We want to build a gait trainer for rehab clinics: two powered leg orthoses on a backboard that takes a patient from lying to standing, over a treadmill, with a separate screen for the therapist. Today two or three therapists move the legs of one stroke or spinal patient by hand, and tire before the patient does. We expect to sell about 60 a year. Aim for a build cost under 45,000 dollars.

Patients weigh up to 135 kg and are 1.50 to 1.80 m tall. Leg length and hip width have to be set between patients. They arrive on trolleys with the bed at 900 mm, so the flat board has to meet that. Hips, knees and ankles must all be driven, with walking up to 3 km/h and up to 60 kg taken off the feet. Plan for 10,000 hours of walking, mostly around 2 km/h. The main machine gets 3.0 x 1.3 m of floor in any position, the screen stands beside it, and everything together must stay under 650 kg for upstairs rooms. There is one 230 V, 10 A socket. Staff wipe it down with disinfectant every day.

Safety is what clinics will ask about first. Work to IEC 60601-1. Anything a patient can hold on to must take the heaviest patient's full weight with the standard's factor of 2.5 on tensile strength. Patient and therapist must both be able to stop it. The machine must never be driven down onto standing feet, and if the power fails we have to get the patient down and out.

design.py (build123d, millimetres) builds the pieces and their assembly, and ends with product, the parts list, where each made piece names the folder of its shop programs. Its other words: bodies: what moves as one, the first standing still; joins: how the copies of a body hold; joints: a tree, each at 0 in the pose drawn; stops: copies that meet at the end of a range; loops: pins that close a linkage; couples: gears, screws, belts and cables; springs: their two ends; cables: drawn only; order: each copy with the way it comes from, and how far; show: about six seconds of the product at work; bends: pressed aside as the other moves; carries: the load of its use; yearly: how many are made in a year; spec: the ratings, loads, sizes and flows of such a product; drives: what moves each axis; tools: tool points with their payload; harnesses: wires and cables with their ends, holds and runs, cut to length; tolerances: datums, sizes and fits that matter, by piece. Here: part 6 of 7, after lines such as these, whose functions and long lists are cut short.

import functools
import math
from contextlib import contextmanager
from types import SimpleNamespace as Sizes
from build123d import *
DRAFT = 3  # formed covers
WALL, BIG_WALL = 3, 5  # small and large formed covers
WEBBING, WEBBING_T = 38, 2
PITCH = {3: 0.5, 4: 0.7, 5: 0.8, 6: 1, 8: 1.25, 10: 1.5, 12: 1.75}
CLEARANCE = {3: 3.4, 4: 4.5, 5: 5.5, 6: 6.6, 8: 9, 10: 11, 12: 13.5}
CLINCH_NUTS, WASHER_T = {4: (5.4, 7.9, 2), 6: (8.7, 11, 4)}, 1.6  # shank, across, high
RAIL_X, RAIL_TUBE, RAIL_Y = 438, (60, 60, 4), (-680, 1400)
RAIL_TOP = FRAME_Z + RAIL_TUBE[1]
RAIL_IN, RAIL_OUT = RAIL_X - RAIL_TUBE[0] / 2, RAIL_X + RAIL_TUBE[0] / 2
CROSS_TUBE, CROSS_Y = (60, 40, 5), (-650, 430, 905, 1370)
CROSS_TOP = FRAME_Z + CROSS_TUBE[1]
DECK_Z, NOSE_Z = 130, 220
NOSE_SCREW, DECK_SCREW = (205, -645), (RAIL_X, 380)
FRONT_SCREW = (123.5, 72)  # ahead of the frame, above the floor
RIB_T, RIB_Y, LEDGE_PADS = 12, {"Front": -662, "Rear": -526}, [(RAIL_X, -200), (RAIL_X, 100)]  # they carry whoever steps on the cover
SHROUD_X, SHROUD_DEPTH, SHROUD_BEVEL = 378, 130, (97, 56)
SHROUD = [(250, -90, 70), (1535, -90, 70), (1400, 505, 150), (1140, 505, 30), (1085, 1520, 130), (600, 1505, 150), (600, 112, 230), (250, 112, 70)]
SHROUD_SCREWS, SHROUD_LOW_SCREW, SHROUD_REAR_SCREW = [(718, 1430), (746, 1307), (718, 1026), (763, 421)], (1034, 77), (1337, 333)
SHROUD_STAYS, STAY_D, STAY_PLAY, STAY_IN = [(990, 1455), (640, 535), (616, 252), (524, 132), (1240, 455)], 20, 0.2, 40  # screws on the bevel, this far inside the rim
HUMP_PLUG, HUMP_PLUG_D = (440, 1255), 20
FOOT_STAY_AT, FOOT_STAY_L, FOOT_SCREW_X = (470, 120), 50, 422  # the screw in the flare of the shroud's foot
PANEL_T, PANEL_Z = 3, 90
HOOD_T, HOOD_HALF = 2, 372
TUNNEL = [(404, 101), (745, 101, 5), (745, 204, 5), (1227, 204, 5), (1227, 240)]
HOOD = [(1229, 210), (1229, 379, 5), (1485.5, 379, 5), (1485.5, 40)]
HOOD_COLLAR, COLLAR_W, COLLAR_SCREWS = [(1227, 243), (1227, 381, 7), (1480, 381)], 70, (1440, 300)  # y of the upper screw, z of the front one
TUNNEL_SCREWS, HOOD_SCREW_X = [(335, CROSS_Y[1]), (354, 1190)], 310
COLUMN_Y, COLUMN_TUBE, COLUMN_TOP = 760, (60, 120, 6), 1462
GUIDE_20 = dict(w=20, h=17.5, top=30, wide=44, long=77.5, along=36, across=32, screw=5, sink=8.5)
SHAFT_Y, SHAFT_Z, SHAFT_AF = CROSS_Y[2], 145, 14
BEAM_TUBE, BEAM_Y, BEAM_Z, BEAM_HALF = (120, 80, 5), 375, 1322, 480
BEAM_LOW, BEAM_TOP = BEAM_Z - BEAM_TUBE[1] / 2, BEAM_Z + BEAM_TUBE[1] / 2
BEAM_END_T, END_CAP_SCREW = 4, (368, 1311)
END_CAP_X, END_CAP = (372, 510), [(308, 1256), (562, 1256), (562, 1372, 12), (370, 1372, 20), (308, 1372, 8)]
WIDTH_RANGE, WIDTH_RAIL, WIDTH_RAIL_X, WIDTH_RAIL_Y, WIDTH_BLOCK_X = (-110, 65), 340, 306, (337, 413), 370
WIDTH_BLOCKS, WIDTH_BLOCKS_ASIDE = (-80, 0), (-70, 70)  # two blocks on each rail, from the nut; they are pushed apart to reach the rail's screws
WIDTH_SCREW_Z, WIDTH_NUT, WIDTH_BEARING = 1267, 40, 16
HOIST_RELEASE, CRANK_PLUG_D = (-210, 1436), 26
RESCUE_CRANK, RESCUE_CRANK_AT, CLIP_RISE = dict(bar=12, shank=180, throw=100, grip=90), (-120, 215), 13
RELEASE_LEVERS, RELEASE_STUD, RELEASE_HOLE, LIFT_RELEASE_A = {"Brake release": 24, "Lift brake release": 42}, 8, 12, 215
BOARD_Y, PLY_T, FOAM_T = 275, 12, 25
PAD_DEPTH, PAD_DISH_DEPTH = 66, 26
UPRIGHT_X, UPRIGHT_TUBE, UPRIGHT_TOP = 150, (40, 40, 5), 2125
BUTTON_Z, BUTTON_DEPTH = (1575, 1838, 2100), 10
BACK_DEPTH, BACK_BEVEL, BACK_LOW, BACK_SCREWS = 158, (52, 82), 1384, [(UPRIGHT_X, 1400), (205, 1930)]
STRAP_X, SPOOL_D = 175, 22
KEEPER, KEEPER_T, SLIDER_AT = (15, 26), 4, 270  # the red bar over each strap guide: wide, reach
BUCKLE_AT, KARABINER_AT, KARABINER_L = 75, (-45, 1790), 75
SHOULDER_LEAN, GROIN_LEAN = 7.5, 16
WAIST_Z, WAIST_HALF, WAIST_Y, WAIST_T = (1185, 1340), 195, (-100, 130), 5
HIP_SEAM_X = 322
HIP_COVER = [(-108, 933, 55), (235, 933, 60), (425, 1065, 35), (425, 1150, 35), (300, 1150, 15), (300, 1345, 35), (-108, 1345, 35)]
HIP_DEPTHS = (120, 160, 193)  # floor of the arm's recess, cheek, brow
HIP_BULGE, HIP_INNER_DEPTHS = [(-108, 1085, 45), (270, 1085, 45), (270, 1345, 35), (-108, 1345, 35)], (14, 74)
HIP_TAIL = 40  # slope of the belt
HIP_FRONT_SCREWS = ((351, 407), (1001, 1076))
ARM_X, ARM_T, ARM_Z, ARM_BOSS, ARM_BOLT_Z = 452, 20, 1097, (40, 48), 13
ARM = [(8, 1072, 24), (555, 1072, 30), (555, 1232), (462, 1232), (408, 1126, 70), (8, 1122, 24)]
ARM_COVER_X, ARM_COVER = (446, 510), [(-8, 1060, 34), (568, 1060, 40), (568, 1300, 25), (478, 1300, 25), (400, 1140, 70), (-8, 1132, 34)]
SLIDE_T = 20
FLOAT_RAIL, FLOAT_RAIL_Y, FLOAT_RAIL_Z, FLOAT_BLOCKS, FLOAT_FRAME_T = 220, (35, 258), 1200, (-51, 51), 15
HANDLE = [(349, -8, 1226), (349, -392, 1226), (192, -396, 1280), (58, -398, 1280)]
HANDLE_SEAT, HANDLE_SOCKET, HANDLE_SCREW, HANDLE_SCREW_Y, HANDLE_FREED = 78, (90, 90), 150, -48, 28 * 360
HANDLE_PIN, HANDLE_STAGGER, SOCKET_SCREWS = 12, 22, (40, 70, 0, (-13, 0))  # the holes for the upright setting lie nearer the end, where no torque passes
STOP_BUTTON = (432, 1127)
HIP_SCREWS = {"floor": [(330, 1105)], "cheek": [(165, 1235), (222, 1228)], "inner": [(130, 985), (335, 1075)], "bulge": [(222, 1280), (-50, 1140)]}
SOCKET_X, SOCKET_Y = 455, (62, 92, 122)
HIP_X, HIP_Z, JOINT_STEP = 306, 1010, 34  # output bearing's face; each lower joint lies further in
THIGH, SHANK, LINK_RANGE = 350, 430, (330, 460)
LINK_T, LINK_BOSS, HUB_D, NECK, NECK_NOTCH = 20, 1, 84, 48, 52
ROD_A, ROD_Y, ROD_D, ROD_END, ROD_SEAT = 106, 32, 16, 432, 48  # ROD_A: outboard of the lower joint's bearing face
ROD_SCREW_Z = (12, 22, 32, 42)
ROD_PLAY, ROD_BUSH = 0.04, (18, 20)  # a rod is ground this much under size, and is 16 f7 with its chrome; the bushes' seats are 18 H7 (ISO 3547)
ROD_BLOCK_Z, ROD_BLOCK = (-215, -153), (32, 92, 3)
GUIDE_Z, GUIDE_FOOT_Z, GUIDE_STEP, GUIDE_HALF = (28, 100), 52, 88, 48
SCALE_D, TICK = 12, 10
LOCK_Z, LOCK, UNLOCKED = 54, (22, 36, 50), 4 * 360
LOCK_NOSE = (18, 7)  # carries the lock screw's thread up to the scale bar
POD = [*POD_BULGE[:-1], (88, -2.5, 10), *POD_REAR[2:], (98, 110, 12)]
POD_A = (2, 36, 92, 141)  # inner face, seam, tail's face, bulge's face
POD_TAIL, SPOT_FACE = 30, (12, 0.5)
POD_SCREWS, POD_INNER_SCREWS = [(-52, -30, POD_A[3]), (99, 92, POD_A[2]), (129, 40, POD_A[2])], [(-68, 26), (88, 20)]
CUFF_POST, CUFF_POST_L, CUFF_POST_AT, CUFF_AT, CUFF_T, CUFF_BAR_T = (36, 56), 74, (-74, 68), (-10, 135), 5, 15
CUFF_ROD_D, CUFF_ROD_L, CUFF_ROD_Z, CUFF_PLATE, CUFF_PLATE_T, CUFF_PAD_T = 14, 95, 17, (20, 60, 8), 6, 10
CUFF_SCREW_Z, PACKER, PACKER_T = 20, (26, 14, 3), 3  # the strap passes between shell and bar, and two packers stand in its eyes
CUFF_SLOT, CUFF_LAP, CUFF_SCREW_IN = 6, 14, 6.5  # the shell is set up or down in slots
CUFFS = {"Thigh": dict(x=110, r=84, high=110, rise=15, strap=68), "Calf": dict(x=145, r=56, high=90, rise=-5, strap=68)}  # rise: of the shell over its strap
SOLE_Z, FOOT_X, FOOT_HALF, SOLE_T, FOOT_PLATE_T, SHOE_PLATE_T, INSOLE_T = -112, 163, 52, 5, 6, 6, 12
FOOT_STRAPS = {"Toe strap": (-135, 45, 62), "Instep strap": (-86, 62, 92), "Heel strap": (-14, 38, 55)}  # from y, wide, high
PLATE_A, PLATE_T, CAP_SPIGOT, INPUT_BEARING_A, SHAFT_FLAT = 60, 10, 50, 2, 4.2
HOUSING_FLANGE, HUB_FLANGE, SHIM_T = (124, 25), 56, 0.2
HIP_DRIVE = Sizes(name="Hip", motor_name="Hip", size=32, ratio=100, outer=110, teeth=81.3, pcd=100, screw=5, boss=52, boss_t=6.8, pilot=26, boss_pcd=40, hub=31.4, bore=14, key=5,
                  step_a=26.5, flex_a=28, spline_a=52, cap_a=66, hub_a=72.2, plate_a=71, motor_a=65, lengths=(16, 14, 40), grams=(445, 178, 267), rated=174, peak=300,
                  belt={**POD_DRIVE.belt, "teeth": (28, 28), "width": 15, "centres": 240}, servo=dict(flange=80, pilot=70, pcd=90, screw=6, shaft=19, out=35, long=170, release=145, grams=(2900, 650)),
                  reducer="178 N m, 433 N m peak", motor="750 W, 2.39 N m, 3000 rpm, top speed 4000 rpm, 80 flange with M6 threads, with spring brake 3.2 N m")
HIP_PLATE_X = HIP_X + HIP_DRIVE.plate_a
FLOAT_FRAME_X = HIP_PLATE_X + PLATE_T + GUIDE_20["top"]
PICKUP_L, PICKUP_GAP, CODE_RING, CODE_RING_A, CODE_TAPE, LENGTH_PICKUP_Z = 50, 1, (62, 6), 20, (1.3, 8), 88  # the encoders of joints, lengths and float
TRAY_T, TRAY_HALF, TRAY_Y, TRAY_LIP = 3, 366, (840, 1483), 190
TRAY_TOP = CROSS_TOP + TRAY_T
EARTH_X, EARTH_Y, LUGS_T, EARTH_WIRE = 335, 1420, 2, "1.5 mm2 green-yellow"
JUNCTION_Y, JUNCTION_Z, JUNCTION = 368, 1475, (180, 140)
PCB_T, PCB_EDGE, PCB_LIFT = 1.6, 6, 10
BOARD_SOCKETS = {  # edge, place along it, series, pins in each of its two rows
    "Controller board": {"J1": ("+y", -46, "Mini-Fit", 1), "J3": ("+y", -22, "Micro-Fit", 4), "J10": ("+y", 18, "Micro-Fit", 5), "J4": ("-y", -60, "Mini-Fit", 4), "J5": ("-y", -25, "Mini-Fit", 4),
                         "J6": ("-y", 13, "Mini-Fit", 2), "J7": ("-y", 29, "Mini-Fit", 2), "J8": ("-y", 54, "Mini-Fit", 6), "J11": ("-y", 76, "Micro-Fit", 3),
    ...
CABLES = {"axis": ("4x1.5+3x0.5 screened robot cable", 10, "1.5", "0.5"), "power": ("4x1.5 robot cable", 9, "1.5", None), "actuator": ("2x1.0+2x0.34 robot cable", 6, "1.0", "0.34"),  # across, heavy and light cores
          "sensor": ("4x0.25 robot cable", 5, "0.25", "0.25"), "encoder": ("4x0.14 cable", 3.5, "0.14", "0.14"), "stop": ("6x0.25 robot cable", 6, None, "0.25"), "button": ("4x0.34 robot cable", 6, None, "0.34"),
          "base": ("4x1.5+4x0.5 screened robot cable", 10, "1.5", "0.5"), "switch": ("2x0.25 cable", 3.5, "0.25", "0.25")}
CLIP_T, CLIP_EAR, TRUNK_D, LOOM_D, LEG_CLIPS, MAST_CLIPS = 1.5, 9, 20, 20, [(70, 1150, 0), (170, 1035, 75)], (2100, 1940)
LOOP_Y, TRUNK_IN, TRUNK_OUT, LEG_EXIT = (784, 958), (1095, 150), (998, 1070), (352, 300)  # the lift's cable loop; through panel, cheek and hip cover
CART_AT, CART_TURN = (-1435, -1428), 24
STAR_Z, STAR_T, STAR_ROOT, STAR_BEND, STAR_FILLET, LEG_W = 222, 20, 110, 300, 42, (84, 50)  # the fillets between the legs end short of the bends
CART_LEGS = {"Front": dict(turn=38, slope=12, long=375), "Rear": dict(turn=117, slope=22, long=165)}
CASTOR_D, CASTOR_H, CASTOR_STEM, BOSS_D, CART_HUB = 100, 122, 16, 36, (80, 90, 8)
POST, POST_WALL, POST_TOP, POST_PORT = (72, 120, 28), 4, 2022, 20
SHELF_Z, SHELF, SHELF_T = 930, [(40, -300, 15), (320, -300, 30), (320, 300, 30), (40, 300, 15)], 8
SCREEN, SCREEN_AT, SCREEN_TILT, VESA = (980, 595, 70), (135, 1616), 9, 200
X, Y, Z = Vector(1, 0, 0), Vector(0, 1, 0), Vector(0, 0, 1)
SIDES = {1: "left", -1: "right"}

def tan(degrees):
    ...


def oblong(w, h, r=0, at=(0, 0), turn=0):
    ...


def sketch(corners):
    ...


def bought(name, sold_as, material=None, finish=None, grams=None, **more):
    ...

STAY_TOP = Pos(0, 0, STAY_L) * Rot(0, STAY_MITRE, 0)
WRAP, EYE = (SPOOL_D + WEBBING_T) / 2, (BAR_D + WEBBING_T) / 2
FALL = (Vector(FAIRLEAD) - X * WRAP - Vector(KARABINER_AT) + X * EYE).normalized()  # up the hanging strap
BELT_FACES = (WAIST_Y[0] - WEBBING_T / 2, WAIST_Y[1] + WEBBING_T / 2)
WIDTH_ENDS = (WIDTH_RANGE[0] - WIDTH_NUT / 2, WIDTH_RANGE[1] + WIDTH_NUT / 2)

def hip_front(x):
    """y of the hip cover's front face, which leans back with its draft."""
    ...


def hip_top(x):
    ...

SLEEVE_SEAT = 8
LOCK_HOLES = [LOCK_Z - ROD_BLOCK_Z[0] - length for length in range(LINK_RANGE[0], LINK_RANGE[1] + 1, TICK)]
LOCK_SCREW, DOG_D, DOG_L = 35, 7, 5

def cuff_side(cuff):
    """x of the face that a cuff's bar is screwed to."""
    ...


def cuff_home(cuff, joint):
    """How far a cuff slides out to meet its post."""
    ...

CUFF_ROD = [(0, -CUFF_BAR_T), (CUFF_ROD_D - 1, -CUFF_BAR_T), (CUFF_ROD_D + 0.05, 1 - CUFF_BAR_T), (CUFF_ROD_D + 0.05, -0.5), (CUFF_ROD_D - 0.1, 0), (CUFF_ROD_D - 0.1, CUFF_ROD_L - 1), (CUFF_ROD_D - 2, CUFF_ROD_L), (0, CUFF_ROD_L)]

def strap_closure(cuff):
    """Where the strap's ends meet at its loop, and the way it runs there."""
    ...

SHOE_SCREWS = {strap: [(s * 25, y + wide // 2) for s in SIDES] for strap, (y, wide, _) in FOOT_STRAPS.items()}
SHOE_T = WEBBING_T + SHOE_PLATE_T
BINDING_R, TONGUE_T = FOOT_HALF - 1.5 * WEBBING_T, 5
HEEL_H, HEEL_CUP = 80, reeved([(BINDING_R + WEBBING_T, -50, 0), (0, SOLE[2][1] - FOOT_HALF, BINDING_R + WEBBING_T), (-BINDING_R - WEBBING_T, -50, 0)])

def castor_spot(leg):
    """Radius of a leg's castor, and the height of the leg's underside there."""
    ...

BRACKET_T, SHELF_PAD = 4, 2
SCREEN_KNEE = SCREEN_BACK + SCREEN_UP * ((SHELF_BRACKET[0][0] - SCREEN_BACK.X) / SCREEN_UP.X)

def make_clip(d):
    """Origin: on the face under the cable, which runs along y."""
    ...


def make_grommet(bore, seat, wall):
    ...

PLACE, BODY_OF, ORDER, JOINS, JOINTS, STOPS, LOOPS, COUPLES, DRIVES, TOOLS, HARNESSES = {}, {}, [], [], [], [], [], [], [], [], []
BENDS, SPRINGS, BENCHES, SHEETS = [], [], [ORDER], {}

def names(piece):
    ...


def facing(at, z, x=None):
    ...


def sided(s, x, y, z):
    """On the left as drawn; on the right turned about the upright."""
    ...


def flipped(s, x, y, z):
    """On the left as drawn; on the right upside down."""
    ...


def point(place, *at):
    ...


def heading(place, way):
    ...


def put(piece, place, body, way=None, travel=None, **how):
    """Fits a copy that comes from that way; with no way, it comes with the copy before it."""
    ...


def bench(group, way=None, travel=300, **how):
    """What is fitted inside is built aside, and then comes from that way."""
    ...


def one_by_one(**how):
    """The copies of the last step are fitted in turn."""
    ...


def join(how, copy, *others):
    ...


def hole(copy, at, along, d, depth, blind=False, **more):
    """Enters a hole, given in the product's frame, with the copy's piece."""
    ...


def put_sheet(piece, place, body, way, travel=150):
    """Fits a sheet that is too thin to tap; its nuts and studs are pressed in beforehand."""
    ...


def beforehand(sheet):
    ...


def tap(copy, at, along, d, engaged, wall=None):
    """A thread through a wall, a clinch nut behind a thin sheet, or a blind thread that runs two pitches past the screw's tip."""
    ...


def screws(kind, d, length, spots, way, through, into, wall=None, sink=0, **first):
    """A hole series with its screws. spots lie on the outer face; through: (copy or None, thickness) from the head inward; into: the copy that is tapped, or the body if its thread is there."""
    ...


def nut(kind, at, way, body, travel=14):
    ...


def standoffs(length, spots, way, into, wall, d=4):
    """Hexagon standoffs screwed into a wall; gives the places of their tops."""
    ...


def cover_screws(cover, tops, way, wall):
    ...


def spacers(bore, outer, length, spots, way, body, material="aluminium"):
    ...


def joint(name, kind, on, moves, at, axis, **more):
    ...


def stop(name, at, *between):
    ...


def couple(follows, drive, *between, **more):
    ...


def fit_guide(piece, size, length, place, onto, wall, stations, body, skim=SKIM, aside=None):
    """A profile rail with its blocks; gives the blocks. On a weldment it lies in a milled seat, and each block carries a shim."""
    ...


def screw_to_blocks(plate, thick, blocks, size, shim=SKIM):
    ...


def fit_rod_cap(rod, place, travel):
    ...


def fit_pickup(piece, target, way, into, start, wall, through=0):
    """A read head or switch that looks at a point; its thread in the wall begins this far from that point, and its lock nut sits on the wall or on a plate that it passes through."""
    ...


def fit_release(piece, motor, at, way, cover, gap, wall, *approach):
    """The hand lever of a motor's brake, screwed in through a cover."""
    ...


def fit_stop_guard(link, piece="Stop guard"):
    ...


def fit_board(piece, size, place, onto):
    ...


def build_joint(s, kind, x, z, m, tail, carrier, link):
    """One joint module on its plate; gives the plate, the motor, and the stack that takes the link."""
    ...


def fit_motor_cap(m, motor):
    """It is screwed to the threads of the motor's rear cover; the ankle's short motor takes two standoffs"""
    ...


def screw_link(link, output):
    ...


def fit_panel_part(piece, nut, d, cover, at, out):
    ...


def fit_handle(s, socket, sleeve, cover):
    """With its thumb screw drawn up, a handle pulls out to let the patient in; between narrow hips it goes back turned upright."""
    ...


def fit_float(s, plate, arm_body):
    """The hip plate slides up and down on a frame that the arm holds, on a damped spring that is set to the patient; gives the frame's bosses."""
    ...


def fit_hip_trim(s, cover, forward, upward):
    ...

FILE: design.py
def build_hip(s, beam):
    side, out = SIDES[s], X * s
    hand, body, unit = side.capitalize(), f"{side} arm", f"{side} hip unit"
    stations = [WIDTH_BLOCK_X + x - WIDTH_RAIL_X for x in WIDTH_BLOCKS]
    blocks = [runner for y in WIDTH_RAIL_Y for runner in fit_guide("Width rail", GUIDE_20, WIDTH_RAIL, facing((s * WIDTH_RAIL_X, y, BEAM_LOW), -Z, out), beam, BEAM_TUBE[2], stations, body, aside=WIDTH_BLOCKS_ASIDE)]
    place = sided(s, WIDTH_BLOCK_X, BEAM_Y, WIDTH_SCREW_Z)
    with bench(f"{side} width screw", -Z, 60):
        screw, nut = put("Width screw", place, f"{side} width screw", Z), put("Width nut", place, body)
        bearings = [put("Width screw bearing", place * Pos(end + way * WIDTH_BEARING / 2, 0, 0), "cradle", out * way) for end, way in zip(WIDTH_ENDS, (-1, 1))]
    for bearing, end in zip(bearings, WIDTH_RANGE):
        hole(bearing, point(PLACE[bearing], WIDTH_BEARING / 2, 0, 0), -out, 8, WIDTH_BEARING, ream=True)
        screws("Cap", 4, 30, [point(PLACE[bearing], 0, 10 * k, -9) for k in SIDES], -Z, [(bearing, BEAM_LOW - WIDTH_SCREW_Z + 9)], beam, BEAM_TUBE[2])
        stop(f"{side} width", end, nut, bearing)
    with bench(f"{side} arm", -Z, 60):
        slide = put("Slide plate", flipped(s, 0, 0, ARM[2][1] + SLIDE_T * (s < 0)), body, Z)
        arm = join("weld", put("Side arm", Pos(s * (ARM_X + ARM_T / 2), 0, 0), body, -Z), slide)
    screw_to_blocks(slide, SLIDE_T, blocks, GUIDE_20)
    screws("Cap", 4, 30, [(s * WIDTH_BLOCK_X, BEAM_Y + 10.5 * k, ARM[2][1]) for k in SIDES], -Z, [(slide, SLIDE_T)], nut)
    joint(f"{side} width", "slide", "cradle", body, place.position, out, range=WIDTH_RANGE, holds_by=[screw, nut], after={f"{leg} thigh cuff": cuff_home("Thigh", 1) for leg in SIDES.values()})  # under WIDTH_WALKING the legs step clear of the belts only; narrow hips take smaller cuffs and a smaller harness, and one size is drawn
    joint(f"{side} width screw", "hinge", "cradle", f"{side} width screw", place.position, out)
    couple(f"{side} width screw", f"{side} width", screw, nut, ratio=-120, unit=True)

    inner_x, outer_x = HIP_PLATE_X, HIP_PLATE_X + PLATE_T
    forward, upward = Vector(s * tan(DRAFT), -1, 0).normalized(), Vector(s * tan(DRAFT), 0, 1).normalized()
    with bench(unit, -out, 60):
        plate, motor, output = build_joint(s, "hip", HIP_X, HIP_Z, HIP_DRIVE, HIP_TAIL, unit, f"{side} thigh")
        join("glue", put("Notch filler", Pos(s * (HIP_X + 9), 0, HIP_Z), unit, -Z, 30), names("Hip joint housing")[-1])
        carriers = [put("Cover block", flipped(s, 0, 0, z), unit, -Y) for z in HIP_FRONT_SCREWS[1]]
        for carrier, z in zip(carriers, HIP_FRONT_SCREWS[1]):
            screws("Cap", 4, 20, [(s * (outer_x + 12), -78, z)], out, [(carrier, 12)], plate, PLATE_T)
        x, y, z = HANDLE[0]
        place, mouth = Pos(s * x, y - HANDLE_SEAT + HANDLE_SOCKET[0] / 2, z), Vector(s * x, HANDLE_SCREW_Y, z + HANDLE_SOCKET[1] / 2)
        socket = put("Handle socket", place, unit, -out)
        screws("Cap", 8, 25, [point(place, s * (outer_x - x), u, v) for u, v, _ in oblong(*SOCKET_SCREWS)], out, [(plate, PLATE_T)], socket)
        hole(socket, mouth, -Z, HANDLE_PIN + 0.2, HANDLE_SOCKET[1] / 2, counterbore=(HANDLE_PIN + 6.1, SLEEVE_SEAT))
        bosses = fit_float(s, plate, body)
        inner_tops = [top for zone, depth in zip(("inner", "bulge"), HIP_INNER_DEPTHS) for top in standoffs(inner_x - HIP_SEAM_X + depth - WALL, [(s * inner_x, *spot) for spot in HIP_SCREWS[zone]], -out, plate, PLATE_T)]
        leg_clips = [clip(plate, PLATE_T, (s * inner_x, *spot), -out, Z.rotate(Axis.X, lean) * s, CABLES["axis"][1], 20) for *spot, lean in LEG_CLIPS]
        wired = last_fitted()
        wire_encoders(s, "hip", motor)
        tops = [top for zone, depth in zip(("floor", "cheek"), HIP_DEPTHS) for top in standoffs(HIP_SEAM_X + depth - WALL - outer_x, [(s * outer_x, *spot) for spot in HIP_SCREWS[zone]], out, plate, PLATE_T)]
        with bench(f"{side} hip cover", out):
            cover = put(f"{hand} hip cover", Pos(), unit, out)
            fit_hip_trim(s, cover, forward, upward)
            fit_panel_part("Stop button", "Button nut", 22, cover, (s * STOP_BUTTON[0], hip_front(STOP_BUTTON[0]), STOP_BUTTON[1]), forward)
            for v in SOCKET_Y:
                fit_panel_part("Panel socket", "Socket nut", 16, cover, (s * SOCKET_X, v, hip_top(SOCKET_X)), upward)
            foot, tail = (Vector(s * LEG_EXIT[0], *corner[:2]) for corner in HIP_COVER[1:3])
            down = (tail - foot).normalized().cross(X)
            spot = foot + (tail - foot) * (LEG_EXIT[1] - foot.Y) / (tail - foot).Y - down * (LEG_EXIT[0] - HIP_SEAM_X) * tan(DRAFT)
            outlet = grommet(cover, WALL, spot, (down + out * tan(DRAFT)).normalized(), CABLES["axis"][1], 23)
        cover_screws(cover, tops, out, WALL)
        for carrier, v in zip(carriers, HIP_FRONT_SCREWS[1]):
            screws("Button", 4, 10, [(s * u, hip_front(u), v) for u in HIP_FRONT_SCREWS[0]], forward, [(cover, WALL)], carrier)
        sleeve = join("glue", put("Handle sleeve", Pos(mouth - Z * SLEEVE_SEAT), unit, Z), socket)
    for boss in bosses:
        screws("Cap", 10, 35, [point(PLACE[boss], ARM_T, 0, ARM_BOLT_Z * k) for k in SIDES], out, [(arm, ARM_T)], boss, ARM_X - FLOAT_FRAME_X - FLOAT_FRAME_T)
    lid = put(f"{hand} hip inner cover", Pos(), unit, path=[list(-out * 128), [0, -900, 0]])
    cover_screws(lid, inner_tops, -out, WALL)
    one_by_one()
    fit_motor_cap(HIP_DRIVE, motor)
    fit_handle(s, socket, sleeve, cover)
    tops = standoffs(ARM_COVER_X[1] - WALL - ARM_X - ARM_T, [(s * (ARM_X + ARM_T), *spot) for spot in ((130, ARM_Z), (535, 1215))], out, arm, ARM_T)
    cover_screws(put(f"{hand} arm cover", Pos(), body, out), tops, out, WALL)
    tops = standoffs(END_CAP_X[1] - WALL - BEAM_HALF - BEAM_END_T, [(s * (BEAM_HALF + BEAM_END_T), *END_CAP_SCREW)], out, names("Beam end plate")[s < 0], BEAM_END_T)
    cap = put(f"{hand} beam cap", Pos(), "cradle", out)
    cover_screws(cap, tops, out, WALL)
    screws("Button", 5, 16, [(s * u, BEAM_Y, END_CAP[2][1]) for u in (400, 460)], Z, [(cap, END_CAP[2][1] - BEAM_TOP)], beam, BEAM_TUBE[2])
    return output, (wired, leg_clips, outlet)


def build_cuff(s, cuff, x, z, plate):
    """A cuff slides across on two rods, and pulls out to be changed for another size."""
    pod, body, out, side_x = BODY_OF[plate], f"{SIDES[s]} {cuff.lower()} cuff", X * s, cuff_side(cuff)
    place, centre = flipped(s, x + PLATE_A, CUFF_POST_AT[0], z + CUFF_POST_AT[1]), Vector(s * CUFFS[cuff]["x"], CUFF_AT[0], z + CUFF_AT[1])
    post, root = put("Cuff post", place, pod, -out), side_x + CUFF_BAR_T - x - PLATE_A
    screws("Cap", 8, 30, [point(place, PLATE_T, 10 * k, 0) for k in SIDES], out, [(plate, PLATE_T)], post)
    for k in SIDES:
        hole(post, point(place, -CUFF_POST_L, 0, k * CUFF_ROD_Z), out, CUFF_ROD_D, CUFF_POST_L, ream=True)
        hole(plate, point(place, 0, 0, k * CUFF_ROD_Z), out, CUFF_ROD_D + 1, PLATE_T)
    with bench(body, -out, CUFF_ROD_L + 5):
        r = CUFFS[cuff]["r"]
        back, inside = put(f"{cuff} cuff", Pos(centre + Z * CUFFS[cuff]["rise"]), body, -out), put("Cuff plate", Pos(centre + out * (r - CUFF_PLATE_T / 2)), body, Z)
        round_limb, (middle, way) = flipped(s, CUFFS[cuff]["x"], centre.Y, centre.Z), strap_closure(cuff)
        loop = put("Strap loop", round_limb * facing(middle, Z, way.cross(Z)) * Pos(WEBBING_T / 2, 0, 0), body, -Y)
        join("clamp", join("tie", put(f"{cuff} strap", round_limb, body, in_place="threaded"), back), loop)  # one end is sewn on; the free end is drawn through and laid back on hook and loop tape
        seats = [Vector(s * side_x, centre.Y, centre.Z + CUFF_SCREW_Z * k) for k in SIDES]
        for seat in seats:
            put("Cuff packer", sided(s, side_x, seat.Y, seat.Z), body, out, 20)
        bar = put("Cuff bar", Pos(s * (side_x + CUFF_BAR_T / 2), 0, z), body, out)
        for seat in seats:
            hole(bar, seat + out * CUFF_BAR_T, -out, CLEARANCE[6], CUFF_BAR_T, slot=Z * CUFF_SLOT)
            put("End washer", facing(seat + out * CUFF_BAR_T, out), body, out, 20)
        screws("Button", 6, 30, [seat + out * (CUFF_BAR_T + WASHER_T) for seat in seats], out, [(None, WASHER_T + CUFF_BAR_T + PACKER_T), (back, CUFF_T)], inside, CUFF_PLATE_T)
        rods = [join("press", put("Cuff rod", facing(point(place, root, 0, k * CUFF_ROD_Z), out), body, out), bar) for k in SIDES]
        for rod in rods:
            hole(bar, PLACE[rod].position, -out, CUFF_ROD_D, CUFF_BAR_T, ream=True)
        join("glue", put(f"{cuff} pad", PLACE[back], body, -Y), back)
        join("glue", put("Plate pad", sided(s, CUFFS[cuff]["x"] + r, centre.Y, centre.Z), body, -out, 20), inside)
    tap(post, point(place, CUFF_SCREW_IN - CUFF_POST_L, -CUFF_POST[0] / 2, CUFF_ROD_Z), Y, 6, 0, 12)
    knob = put("Cuff screw", facing(point(place, CUFF_SCREW_IN - CUFF_POST_L, -CUFF_ROD[-3][0] / 2 - 12, CUFF_ROD_Z), -Y), pod, -Y, 20)
    joint(body, "slide", pod, body, point(place, -CUFF_POST_L, 0, 0), -out, range=[root + CUFF_POST_L, root + CUFF_POST_L + CUFF_ROD_L], holds_by=[knob, rods[0]], comes_out=True)  # the thumb screw is slackened first; it has no joint of its own
    stop(body, root + CUFF_POST_L, bar, post)

def build_segment(s, segment, kind, m, cuff, upper_x, upper_z, length, output, next_link):
    """A thigh or shank: the cranked link with its rods, and the pod that slides on them."""
    side, out = SIDES[s], X * s
    hand, body, pod = side.capitalize(), f"{side} {segment}", f"{side} {kind} pod"
    x, z = upper_x - JOINT_STEP, upper_z - length
    line, (low, high) = sided(s, x + ROD_A, 0, upper_z), ROD_BLOCK_Z
    with bench(body, -out, 40):
        clamp, bar = put("Rod block", line, body, Z), put("Scale bar", line * Pos(0, 0, low), body, -Z)
        screws("Cap", 6, 40, [point(line, 0, 0, high)], Z, [(clamp, high - low)], bar, sink=34)
        link = put("Cranked link", sided(s, upper_x - SHIM_T, 0, upper_z), body, Z)
        screws("Cap", 8, 45, [point(line, 0, 15 * k, low) for k in SIDES], -Z, [(clamp, high - low)], link, sink=29)
        fit_stop_guard(link, "Hip stop guard" if segment == "thigh" else "Stop guard")
        rods = []
        for y in (-ROD_Y, ROD_Y):
            hole(clamp, point(line, 0, y, low), Z, ROD_D, ROD_SEAT + 2, True, ream=True)
            rods.append(put("Guide rod", line * Pos(0, y, -ROD_END), body, -Z))
            spots = [point(line, -ROD_BLOCK[0] / 2, y, low + v) for v in ROD_SCREW_Z]
            screws("Button", 4, 16, spots, -out, [(None, (ROD_BLOCK[0] - ROD_D) / 2)], rods[-1], ROD_D)
            for spot in spots:
                hole(clamp, spot, out, CLEARANCE[4], 10)
            collar = join("press", put("Rod collar", line * Pos(0, y, low), body, -Z, 240), rods[-1])
        for v in ROD_SCREW_Z[1:]:
            hole(clamp, point(line, ROD_BLOCK[0] / 2, 0, low + v), -out, 5, 6, True)
        join("glue", put("Length tape", line * Pos(-SCALE_D / 2, 0, LENGTH_PICKUP_Z - sum(LINK_RANGE) / 2), body, -out), bar)
    if output:
        screw_link(link, output)
    here = sided(s, x, 0, z)
    with bench(pod, -Z, ROD_END - length + POD[0][1] + 2):
        plate, motor, lower = build_joint(s, kind, x, z, m, POD_TAIL, pod, f"{side} {next_link}")
        with bench(f"{pod} guide", out):
            guide, face = put("Guide block", here, pod, out), ROD_A + ROD_BLOCK[0] / 2
            for y in (-ROD_Y, ROD_Y):
                for end, way in zip(GUIDE_Z, (-Z, Z)):
                    join("press", put("Rod bush", facing(point(here, ROD_A, y, end), -way), pod, way, 25), guide)
        screws("Cap", 6, 25, [point(here, PLATE_A, u, v) for u, v, _ in oblong(72, 28, 0, (0, 76))], -out, [(plate, PLATE_T)], guide)
        target = ROD_A - SCALE_D / 2 - CODE_TAPE[0]
        hole(plate, point(here, PLATE_A, 0, LENGTH_PICKUP_Z), out, CLEARANCE[8], PLATE_T)
        fit_pickup("Encoder head", point(here, target, 0, LENGTH_PICKUP_Z), -out, guide, target - PLATE_A - PLATE_T, 28, PLATE_T)
        wire_encoders(s, kind, motor)
        lock = put("Lock block", here * Pos(face, 0, LOCK_Z), pod, out)
        screws("Cap", 4, 20, [point(here, face + LOCK[0], 12 * k, LOCK_Z + 16 * k) for k in SIDES], out, [(lock, LOCK[0])], guide, sink=9)
        tap(lock, point(here, face + LOCK[0], 0, LOCK_Z), -out, 10, 0, LOCK[0] + LOCK_NOSE[1])
        hole(guide, point(here, face, 0, LOCK_Z), -out, CLEARANCE[10], LOCK_NOSE[1] + 2, counterbore=(LOCK_NOSE[0], LOCK_NOSE[1] + 2))
        tops = standoffs(PLATE_A - POD_A[0] - WALL, [(s * (x + PLATE_A), u, z + v) for u, v in POD_INNER_SCREWS], -out, plate, PLATE_T)
        cover_screws(put(f"{hand} pod lid", Pos(s * x, 0, z), pod, -out), tops, -out, WALL)
        fit_motor_cap(m, motor)
        build_cuff(s, cuff, x, z, plate)
        tops = [standoffs(a - WALL - PLATE_A - PLATE_T, [(s * (x + PLATE_A + PLATE_T), u, z + v)], out, plate, PLATE_T)[0] for u, v, a in POD_SCREWS]
        cover = put(f"{hand} pod shell", Pos(s * x, 0, z), pod, out)
        cover_screws(cover, tops, out, WALL - SPOT_FACE[1])
        for y, bore, window in (*((k * ROD_Y, ROD_BUSH[0], 24) for k in SIDES), (0, 17.5, 20)):
            hole(guide, point(here, ROD_A, y, GUIDE_Z[1]), -Z, bore, GUIDE_Z[1] - GUIDE_Z[0], **({"ream": True} if y else {}))
            hole(cover, point(here, ROD_A, y, POD[0][1] - 2), -Z, window, 6)
            hole(cover, point(here, ROD_A, y, POD[1][1] + 2), Z, window, 14)
    for rod in rods:
        cap = fit_rod_cap(rod, PLACE[rod], 90)
    for step in LOCK_HOLES:  # the lock screw's point enters one of them
        hole(bar, point(PLACE[bar], SCALE_D / 2, 0, step), -out, DOG_D + 0.2, DOG_L + 0.5, True)
    knob = put("Lock screw", facing(point(here, ROD_A + SCALE_D / 2 + LOCK_SCREW, 0, LOCK_Z), out, Y), f"{body} lock", out)
    joint(f"{body} lock", "screw", pod, f"{body} lock", point(here, face + LOCK[0] / 2, 0, LOCK_Z), out, pitch=PITCH[10], range=[0, UNLOCKED])
    stop(f"{body} lock", 0, knob, bar)
    travel = [end - length for end in LINK_RANGE]
    joint(f"{body} length", "slide", body, pod, point(here, ROD_A, 0, sum(GUIDE_Z) / 2), -Z, range=travel, holds_by=[knob, bar], after={"tilt": -88, f"{body} lock": UNLOCKED})  # set with the patient lying
    stop(f"{body} length", travel[0], guide, collar)
    stop(f"{body} length", travel[1], guide, cap)
    return link, lower


def build_foot(s, output):
    body, out, x, z = f"{SIDES[s]} foot", X * s, HIP_X - 2 * JOINT_STEP - SHIM_T, HIP_Z - THIGH - SHANK
    top = Vector(s * FOOT_X, 0, z + SOLE_Z)
    with bench(body, -out, 40):
        link, plate = put("Ankle link", sided(s, x, 0, z), body, Z), put("Foot plate", flipped(s, FOOT_X, 0, top.Z - FOOT_PLATE_T / 2), body, -Z)
        screws("Button", 6, 16, [(s * (x - LINK_BOSS - LINK_T / 2), 16 * k, top.Z - FOOT_PLATE_T) for k in SIDES], -Z, [(plate, FOOT_PLATE_T)], link)
        fit_stop_guard(link)
        with bench(f"{SIDES[s]} shoe", -out, 40):
            shoe = put("Shoe plate", flipped(s, FOOT_X, 0, top.Z + SHOE_T - SHOE_PLATE_T / 2), body, Z)
            join("glue", put("Insole", flipped(s, FOOT_X, 0, top.Z + SHOE_T + INSOLE_T / 2), body, Z, 30), shoe)
            straps = {strap: put(strap, Pos(top + Y * (y + wide // 2)), body, in_place="wound") for strap, (y, wide, _) in FOOT_STRAPS.items()}  # two halves that a buckle closes, drawn as one
            join("sew", put("Instep pad", PLACE[straps["Instep strap"]], body, Y, 70), straps["Instep strap"])
            join("sew", put("Heel cup", Pos(top + Z * (SHOE_T + HEEL_H / 2)), body, Y), straps["Instep strap"], straps["Heel strap"])
            for strap in ("Toe strap", "Instep strap"):
                crown = Pos(0, 0, FOOT_STRAPS[strap][2] + SHOE_T + INSOLE_T - BINDING_R) * Rot(0, 50 * s - 90, 0)
                join("sew", put("Shoe buckle", PLACE[straps[strap]] * crown * Pos(BINDING_R + WEBBING_T / 2, 0, 0), body, Z, 30), straps[strap])
        for strap, spots in SHOE_SCREWS.items():
            screws("Button", 5, 14, [top + Vector(*spot, -FOOT_PLATE_T) for spot in spots], -Z, [(plate, FOOT_PLATE_T), (straps[strap], WEBBING_T)], shoe, SHOE_PLATE_T)
        join("glue", put("Sole", flipped(s, FOOT_X, 0, top.Z - FOOT_PLATE_T - SOLE_T / 2), body, -Z), plate)
    screw_link(link, output)
    TOOLS.append({"on": plate, "at": list(top), "payload_kg": 8})  # the share of a 135 kg patient's leg that acts at the foot


def build_board(beam, uprights):
    bracket = put_sheet("Junction bracket", Pos(), "cradle", Y)
    screws("Button", 5, 10, [(s * 60, JUNCTION_Y + 32, BEAM_TOP + TRAY_T) for s in SIDES], Z, [(bracket, TRAY_T)], beam, BEAM_TUBE[2])
    fit_board("Junction board", JUNCTION, facing((0, JUNCTION_Y + TRAY_T / 2 + PCB_LIFT, JUNCTION_Z), Y, -X), bracket)
    floor = BOARD_Y - PAD_DEPTH + PAD_DISH_DEPTH + BUTTON_DEPTH
    (low_x, low_z), (high_x, high_z) = BACK_SCREWS
    with bench("pad", -Y, 40):
        board = put("Pad board", Pos(), "cradle", -Y)
        for s in SIDES:
            hole(board, (s * high_x, BOARD_Y, high_z), -Y, 6, PLY_T)
            put("Wood insert", facing((s * high_x, BOARD_Y, high_z), Y), "cradle", Y)
        foam = join("glue", put("Pad foam", Pos(), "cradle", -Y), board)
        spacers(5.3, 16, BOARD_Y - PLY_T - floor - WALL, [(s * UPRIGHT_X, BOARD_Y - PLY_T, z) for s in SIDES for z in BUTTON_Z], -Y, "cradle")
        skin = join("glue", put("Pad skin", Pos(), "cradle", -Y), foam)
    for s in SIDES:
        screws("Button", 5, 35, [(s * UPRIGHT_X, floor, z) for z in BUTTON_Z], -Y, [(skin, WALL), (None, BOARD_Y - PLY_T - floor - WALL), (board, PLY_T)], uprights[s], UPRIGHT_TUBE[2])
    tops = standoffs(BACK_DEPTH - WALL, [(s * high_x, BOARD_Y, high_z) for s in SIDES], Y, "cradle", PLY_T)
    return tops + [standoffs(BACK_DEPTH - WALL - UPRIGHT_TUBE[0], [(s * low_x, BOARD_Y + UPRIGHT_TUBE[0], low_z)], Y, uprights[s], UPRIGHT_TUBE[2])[0] for s in SIDES]


def fit_stay(s, panel, near, piece="Shroud stay", inside=STAY_IN):
    rim = sketch(SHROUD).outer_wire().closest_points(near)[0]
    outward = (rim - near).normalized()
    y, z, _ = rim - outward * inside
    with beforehand(panel):
        stay = put(piece, facing((s * SHROUD_X, y, z), X * s, Vector(0, outward.X, outward.Y)), "frame", X * s)
        screws("Button", 5, 12, [(s * (SHROUD_X - PANEL_T), y, z)], X * -s, [(panel, PANEL_T)], stay)
    return stay


def stow_crank(hood):
    start, clips = Vector(RESCUE_CRANK_AT[0], HOOD[-1][0] + HOOD_T / 2, RESCUE_CRANK_AT[1]), []
    for along in (45, 135):
        clips.append(put("Crank clip", facing(start + X * along, Y, Z), "frame", Y, 30))
        screws("Button", 4, 10, [point(PLACE[clips[-1]], RESCUE_CRANK["bar"] / 2 + CLIP_EAR, 0, 2 * CLIP_T)], Y, [(None, 2 * CLIP_T)], hood, HOOD_T)
    join("snap", put("Rescue crank", Pos(start + Y * CLIP_RISE), "frame", Y, 30), *clips)


def build_covers(rails, members, columns, tray, panels):
    tops, earths = [], {s: earth_screw(tray, s * EARTH_X) for s in SIDES}
    for (x, y), (_, z, _), onto, base, wall in zip(TUNNEL_SCREWS, TUNNEL[1:], (members[1], tray), (CROSS_TOP, TRAY_TOP), (CROSS_TUBE[2], TRAY_T)):
        tops += standoffs(z - HOOD_T / 2 - base, [(s * x, y, base) for s in SIDES], Z, onto, wall)
        one_by_one(travel=420)
    tunnel = put_sheet("Tunnel cover", Pos(), "frame", Z)
    cover_screws(tunnel, tops, Z, HOOD_T)
    one_by_one(travel=420)
    motor_top = Vector(0, SHAFT_Y + LIFT_RELEASE_A, SHAFT_Z + 45)
    fit_release("Lift brake release", "Lift motor-1", motor_top, Z, tunnel, TUNNEL[2][1] - HOOD_T / 2 - motor_top.Z, HOOD_T, Z * 400)
    hood = put_sheet("Rear hood", Pos(), "frame", Y, 300)
    screws("Button", 4, 10, [(s * HOOD_SCREW_X, HOOD[-1][0] + HOOD_T / 2, TRAY_LIP - 15) for s in SIDES], Y, [(hood, HOOD_T)], tray, TRAY_T)
    screws("Button", 4, 10, [(s * HOOD_SCREW_X, TUNNEL[-1][0] - HOOD_T / 2, TUNNEL[-1][1] - 12) for s in SIDES], -Y, [(tunnel, HOOD_T)], hood, HOOD_T)
    one_by_one()
    wire_earth(earths, panels, tunnel, hood)
    stow_crank(hood)
    for s in SIDES:
        x, (front, top, _) = s * (HOOD_HALF - COLLAR_W / 2), HOOD_COLLAR[1]
        collar = put("Hood collar", Pos(x, 0, 0), "frame", Z, 160)
        for spot, way in (((x, COLLAR_SCREWS[0], top + HOOD_T / 2), Z), ((x, front - HOOD_T / 2, COLLAR_SCREWS[1]), -Y)):
            screws("Button", 4, 10, [spot], way, [(collar, HOOD_T)], hood, HOOD_T)
    inside = SHROUD_X + SHROUD_DEPTH - BIG_WALL
    for s, side in SIDES.items():
        tops = standoffs(inside - RAIL_OUT, [(s * RAIL_OUT, *spot) for spot in SHROUD_SCREWS], X * s, columns[s], COLUMN_TUBE[2])
        tops += standoffs(inside - RAIL_OUT, [(s * RAIL_OUT, *SHROUD_LOW_SCREW)], X * s, rails[s], RAIL_TUBE[2])
        tops += standoffs(inside - SHROUD_X, [(s * SHROUD_X, *SHROUD_REAR_SCREW)], X * s, panels[s], PANEL_T)
        stays = [fit_stay(s, panels[s], Vector(spot)) for spot in SHROUD_STAYS]
        sunk, along = STAY_D / 2 + BIG_WALL + FOOT_STAY_L * tan(DRAFT), FOOT_SCREW_X - SHROUD_X
        foot = fit_stay(s, panels[s], Vector(FOOT_STAY_AT), "Foot stay", sunk)
        shroud = put(f"{side.capitalize()} column shroud", Pos(), "frame", X * s)
        cover_screws(shroud, tops, X * s, BIG_WALL)
        screws("Button", 4, 12, [point(PLACE[foot], sunk - along * tan(DRAFT) + 0.05, 0, along)], heading(PLACE[foot], X.rotate(Axis.Y, -DRAFT)), [(shroud, BIG_WALL + STAY_PLAY)], foot)
        for stay in stays:
            top = PLACE[stay] * STAY_TOP
            screws("Button", 4, 12, [point(top, 0, 0, BIG_WALL + STAY_PLAY)], heading(top, Z), [(shroud, BIG_WALL + STAY_PLAY)], stay)
        spot, up = Vector(s * HUMP_PLUG[0], HUMP_PLUG[1], SHROUD[2][1] - (HUMP_PLUG[0] - SHROUD_X) * tan(DRAFT)), Vector(s * tan(DRAFT), 0, 1).normalized()
        hole(shroud, spot, -up, HUMP_PLUG_D, BIG_WALL)
        join("snap", put("Hump plug", facing(spot, up), "frame", up, 12), shroud)
    spot = Vector(-SHROUD_X - SHROUD_DEPTH, SHAFT_Y, SHAFT_Z)
    hole(shroud, spot, X, CRANK_PLUG_D, BIG_WALL)
    join("snap", put("Crank plug", facing(spot, -X), "frame", -X, 12), shroud)


def build_base_cover(rails, members):
    tops = standoffs(NOSE_Z - BIG_WALL - CROSS_TOP, [(s * NOSE_SCREW[0], NOSE_SCREW[1], CROSS_TOP) for s in SIDES], Z, members[0], CROSS_TUBE[2])
    ends = [standoffs(DECK_Z - BIG_WALL - RAIL_TOP, [(s * DECK_SCREW[0], DECK_SCREW[1], RAIL_TOP)], Z, rails[s], RAIL_TUBE[2])[0] for s in SIDES]
    for s in SIDES:
        for x, y in LEDGE_PADS:
            join("glue", put("Ledge pad", Pos(s * x, y, RAIL_TOP), "frame", Z, 30), rails[s])
    nose = standoffs(FRONT_SCREW[0], [(0, CROSS_Y[0] - CROSS_TUBE[0] / 2, FRONT_SCREW[1])], -Y, members[0], CROSS_TUBE[2])
    with bench("base cover", path=[[0, 0, 115], [0, -1300, 0]]):
        cover = put("Base cover", Pos(), "frame", Z)
        for rib, y in RIB_Y.items():
            join("glue", put(f"{rib} nose rib", Pos(0, y, 0), "frame", -Z, 200), cover)
    cover_screws(cover, tops, Z, BIG_WALL)
    one_by_one(travel=40)
    for top in ends:
        hole(cover, top + Z * BIG_WALL, -Z, CLEARANCE[4], BIG_WALL)
        put("Cover knob", Pos(top + Z * BIG_WALL), "frame", Z, 40)
    screws("Button", 4, 12, [nose[0] - Y * (BIG_WALL + 1)], -Y, [(cover, BIG_WALL + 1)], "frame")


def build_harness():
    # The harness hangs limp and follows the patient; it is listed with the head, in the shape in which it is worn
    belt = put("Waist belt", Pos(0, 0, sum(WAIST_Z) / 2), "head", in_place="tied")
    lean = math.degrees(math.atan2(-FALL.X, FALL.Y))
    for s, anchor in zip(SIDES, names("Strap guide")[::2]):
        place = Pos(s * STRAP_X, *KARABINER_AT) * Rot(lean, 0, 0) * Pos(0, WEBBING_T / 2 + 0.1 - EYE, BUCKLE_AT)
        adjuster = put("Hoist buckle", place, "head", -Y)
        put("Hoist buckle release", place * Pos(WEBBING / 2 + 11, 0, -6), "head")
        slider = put("Strap slider", place * Pos(0, 0, SLIDER_AT - BUCKLE_AT), "head", -Y)
        place = sided(s, STRAP_X, *KARABINER_AT)
        hook = put("Karabiner", place, "head", -Y)
        put("Karabiner sleeve", place * Pos(WEBBING / 2 + 13, 0, -KARABINER_L / 2 - 2), "head")
        join("clamp", join("tie", put("Hoist strap", Pos(s * STRAP_X, 0, 0), "head", in_place="threaded"), anchor, hook), adjuster)  # a sewn eye round the anchor, a running loop through the karabiner
        join("sew", slider, names("Hoist strap")[-1])
        shoulder = put("Shoulder strap", Pos(s * STRAP_X, 0, KARABINER_AT[1] - KARABINER_L) * Rot(0, s * SHOULDER_LEAN, 0), "head", in_place="threaded")
        join("sew", join("tie", shoulder, hook), belt)  # it is hooked in, not tied
        groin, front = Pos(s * 122, 0, WAIST_Z[0] + 50) * Rot(0, s * GROIN_LEAN, 0), Pos(0, BELT_FACES[0], sum(WAIST_Z) / 2 + s * 36)
        for strap, place, along in (("Groin strap", groin, Pos(0, BELT_FACES[0], -135)), ("Waist strap", front, Rot(0, 90, 0))):
            adjuster = put("Harness buckle", place * along, "head", -Y)
            join("clamp", join("sew", put(strap, place, "head", in_place="threaded"), belt), adjuster)
    BENDS.extend(map(list, zip(names("Groin strap") + names("Shoulder strap"), names("Hip motor") + names("Left hip inner cover") + names("Right hip inner cover"))))


def build_cart():
    # The cart rolls on its own castors beside the machine; it is listed with the frame, braked
    cart = Pos(*CART_AT, 0) * Rot(0, 0, CART_TURN)
    front, face = heading(cart, X), POST[0] / 2 + BRACKET_T
    foot = put("Cart foot", cart, "frame", Z)
    hub = join("weld", put("Cart hub", cart * Pos(0, 0, STAR_Z), "frame", -Z, 40), foot)
    bosses = []
    for leg, size in CART_LEGS.items():
        for s in SIDES:
            along = cart * Rot(0, 0, s * size["turn"])
            bosses.append(join("weld", put(f"{leg} castor boss", along * Pos(castor_spot(leg)[0], 0, CASTOR_H), "frame", -Z, 40), foot))
            join("weld", put(f"{leg} brace", along, "frame", -Z, 80), foot, hub)
    for boss, swivel in zip(bosses, (140, 215, 60, 215)):
        tap(boss, PLACE[boss].position, Z, 12, 0, round(castor_spot(boss.split()[0])[1] - CASTOR_H + 3))
        place = Pos(PLACE[boss].position - Z * CASTOR_H) * Rot(0, 0, swivel)
        put("Castor fork", place, "frame", -Z, 15)
        for s in SIDES:
            put("Castor tyre", place * Pos(34, s * 22, CASTOR_D / 2) * Rot(90, 0, 0), "frame")
    post = put("Cart post", cart * Pos(0, 0, STAR_Z + STAR_T), "frame", Z)
    screws("Cap", 8, 40, [point(cart, s * POST_PORT, 0, STAR_Z) for s in SIDES], -Z, [(foot, STAR_T)], post)
    cap = put("Post cap", cart * Pos(0, 0, POST_TOP), "frame", Z)
    screws("Button", 4, 10, [point(PLACE[cap], s * POST_PORT, 0, WALL) for s in SIDES], Z, [(cap, WALL)], post)
    bracket = put_sheet("Shelf bracket", cart, "frame", front)
    screws("Button", 6, 16, [point(cart, face, 0, SHELF_Z - v) for v in (28, 58)], front, [(bracket, BRACKET_T)], post)
    spots = [point(cart, u, v, SHELF_Z) for u, v, _ in oblong(90, 110, 0, (115, 0))]
    spacers(6.4, 18, SHELF_PAD, [spot - Z * SHELF_PAD for spot in spots], Z, "frame", "nylon")
    shelf = put("Shelf", cart * Pos(0, 0, SHELF_Z), "frame", Z)
    spacers(6.4, 18, SHELF_PAD, [spot + Z * SHELF_T for spot in spots], Z, "frame", "nylon")
    screws("Button", 6, 20, [spot + Z * (SHELF_T + SHELF_PAD) for spot in spots], Z, [(None, SHELF_PAD), (shelf, SHELF_T), (None, SHELF_PAD)], bracket, BRACKET_T)
    with bench("screen", front):
        place = cart * Pos(SCREEN_AT[0], 0, SCREEN_AT[1]) * Rot(0, -SCREEN_TILT, 0)
        screen, mount = put("Screen", place, "frame", Z), put_sheet("Screen bracket", cart, "frame", -heading(place, X))
        screws("Button", 6, 12, [point(place, -SCREEN[2] - BRACKET_T, u, v) for u, v, _ in oblong(VESA, VESA)], -heading(place, X), [(mount, BRACKET_T)], screen)
    screws("Cap", 6, 80, [point(cart, -POST[0] / 2, 0, SCREEN_KNEE.Y + v) for v in (35, 75)], -front, [(post, POST[0])], mount, BRACKET_T)
    join("rests", put("Keyboard", cart * Pos(245, -70, SHELF_Z + SHELF_T), "frame", Z, 40), shelf)
    join("rests", put("Mouse", cart * Pos(245, 150, SHELF_Z + SHELF_T), "frame", Z, 40), shelf)


# ================================================================ wiring; only the looms beside the pad and the legs' loops show
# 230 V, 8 A: fused inlet with filter, through two poles of the main switch to the drive supply; earth on the tray ("Mains"), and from there to each metal cover ("earth").
# 48 V, 31 A: drive supply, with the control supply and, through the main switch's third pole, the backup battery ("Backup").
#   The battery's contacts tell the controller when the mains fails or its charge is low ("Status"); it then ends the walk, lays the board flat and lowers it.
#   The 48 V passes two contactors in series, the second bridged by the precharge resistor, and the braking regulator ("Supplies") to two M5 posts on the controller board ("Feed"),
#   which fuses it to the lift motor 20 A ("Lift"), the treadmill motor 20 A ("Treadmill"), each tilt actuator 7.5 A and the junction board 30 A ("Trunk").
#   The junction board fuses it to the hoist 7.5 A ("Hoist"), each hip 20 A ("loom", "hip"), and each knee with its ankle 20 A ("loom", "thigh", "shank").
#   20 A runs on two cores of 1.5 each way, and 30 A on four. The controller shares the supply's 1500 W among the drives; walking takes about 600.
# 24 V, 4.8 A: control supply, to the controller board's blade fuses ("Logic"): 1 A for its own logic and the safety relay, and 7.5 A for that relay's contact ("Relay").
#   Behind the contact, 2 A feeds the contactors' coils ("Coils") and the logic and brakes of lift and treadmill (1.4 A), and 5 A the logic and brakes of the legs (3 A).
#   Resettable fuses guard the thin cables: 0.2 A each load cell ("Cells") and each loop of limit switches; the drives fuse their own outlets for the encoder heads.
# Every motor has its driver, encoder and brake output built in, and is a node on the one CAN bus, as are the encoder heads that plug into it ("encoders").
# Each stop button ("stop") has a contact in both channels of the safety relay, in a cable of their own: either one drops both contactors and the brakes' 24 V,
#   and the spring brakes close. Only the button on the hood resets the relay ("Reset"), through both contactors' mirror contacts. A watchdog drops the contactors if the processor hangs.
# The lift can go down only while its drive's limit input is fed, by a loop that passes no processor: through both float switches ("limit"), which open when a foot lifts its hip unit,
#   or through the tilt switch ("Tilt switch"). The treadmill's enable input is fed in the same way through both width switches ("width switch").
# The radio's aerial stands outside the hood ("Aerial").
CORES = {"48V": "red", "GND": "black", "24V": "brown", "A": "grey", "B": "violet", "H": "white", "L": "blue"}


def last_fitted():
    return next(reversed(PLACE))


def clip(onto, wall, at, up, along, d, lift=0):
    """A screwed P-clip for a cable that runs over that point of a face; gives the hold."""
    piece, place = f"Cable clip {d}", facing(at, up, along.cross(up))
    bought(piece, f"nylon cable clip for {d} mm, M4", "nylon", "black plastic", round(0.15 * d + 0.5, 1))(functools.partial(make_clip, d))
    ear = point(place, d / 2 + CLIP_EAR, 0, 0)
    if lift:
        standoffs(lift, [ear], up, onto, wall)
    body = BODY_OF.get(onto, onto)
    copy = put(piece, place * Pos(0, 0, lift), body, up, 40)
    screws("Button", 4, 10, [ear + up * (lift + 2 * CLIP_T)], up, [(None, 2 * CLIP_T)], body if lift else onto, wall)
    one_by_one(travel=40)
    return {"by": copy, "at": list(point(place, 0, 0, lift + CLIP_T + d / 2)), "along": list(along)}


def grommet(onto, wall, at, up, d, seat):
    piece = f"Grommet {d}x{wall}"
    bought(piece, f"slit rubber cable grommet, cable {d}, hole {seat}, wall {wall}", "rubber", "black rubber", round((seat ** 2 - d ** 2) * (wall + 6) / 1000))(functools.partial(make_grommet, d, seat, wall))
    hole(onto, at, -up, seat, wall)
    return {"by": put(piece, facing(at, up), BODY_OF[onto], up, wall + 15), "at": list(Vector(at) - up * wall / 2), "along": list(up)}


def plug(on, by, at, out, **more):
    """An end on a bought unit, given in the unit's own frame."""
    return {"on": on, "by": by, "at": list(point(PLACE[on], *at)), "out": list(heading(PLACE[on], out)), **more}


def header(board, number):
    copy, (sign, axis) = f"{board} board-1", BOARD_SOCKETS[f"{board} board"].get(f"J{number}", ["+y"])[0]
    return {"board": copy, "ref": f"J{number}", "out": list(heading(PLACE[copy], {"x": X, "y": Y}[axis] * int(f"{sign}1"))), "keyed": "by label"}


def colour(net):
    return CORES.get(net.strip("+").split("_")[-1], "orange")


def cable(kind, start, end, nets, amps, numbered=False, logic=0.1):
    """nets: by pin at the board; amps and logic: at 48 V and at 24 V. At the far end, and at both if numbered, the pins count up from 1, unless it is a board too."""
    name, d, heavy, light = CABLES[kind]
    cores = []
    for k, (pin, net) in enumerate(nets.items(), 1):
        size, load = {"red": (heavy, amps), "black": (heavy, amps + logic), "brown": (light, logic)}.get(colour(net), (light, 0.1))
        cores.append([net, str(k if numbered else pin), str(pin if end == "junction" else k), f"{colour(net)} {size} mm2", load / list(nets.values()).count(net)])
    return {"kind": name, "d": d, "from": start, "to": end, "cores": cores}


def harness(name, ends, runs, after=None, **more):
    HARNESSES.append({"name": name, "after": after or last_fitted(), "ends": ends, "runs": runs, **more})


def earth_screw(tray, x):
    spot = Vector(x, EARTH_Y, TRAY_TOP)
    screws("Button", 4, 10, [spot + Z * LUGS_T], Z, [(None, LUGS_T)], tray, TRAY_T)
    return {"on": last_fitted(), "by": "ring M4", "at": list(spot), "out": list(-Y), "row": list(Z)}


def earth_stud(sheet, thick, at, up, out):
    at = Vector(at)
    hole(sheet, at, -up, 4, thick)
    with beforehand(sheet):
        stud = join("press", put("Earth stud", facing(at - up * thick, up), "frame", -up, 12), sheet)
        nut("Nut", at + up * LUGS_T / 2, up, "frame")
    return {"on": stud, "by": "ring M4", "at": list(at), "out": list(out), "row": list(up)}


def wire_earth(screws_on_tray, panels, tunnel, hood):
    """Each metal cover round the mains parts has a lead of its own, long enough to lay the cover aside."""
    lids = {1: earth_stud(tunnel, HOOD_T, (EARTH_X - 15, 1185, TUNNEL[2][1] - HOOD_T / 2), -Z, Y), -1: earth_stud(hood, HOOD_T, (-EARTH_X, HOOD[-1][0] - HOOD_T / 2, 260), -Y, -Z)}
    for s, side in SIDES.items():
        ends = {"tray": screws_on_tray[s], "lid": lids[s], "panel": earth_stud(panels[s], PANEL_T, (s * (SHROUD_X - PANEL_T), EARTH_Y, 180), X * -s, -Y)}
        harness(f"{side.capitalize()} earth", ends, [["tray", 140, "panel"], ["tray", 330, [s * (EARTH_X - 20), 1360, 200], "lid"]], ends["tray"]["on"], wires=[["PE", "tray.1", f"{end}.1", EARTH_WIRE] for end in ("panel", "lid")])
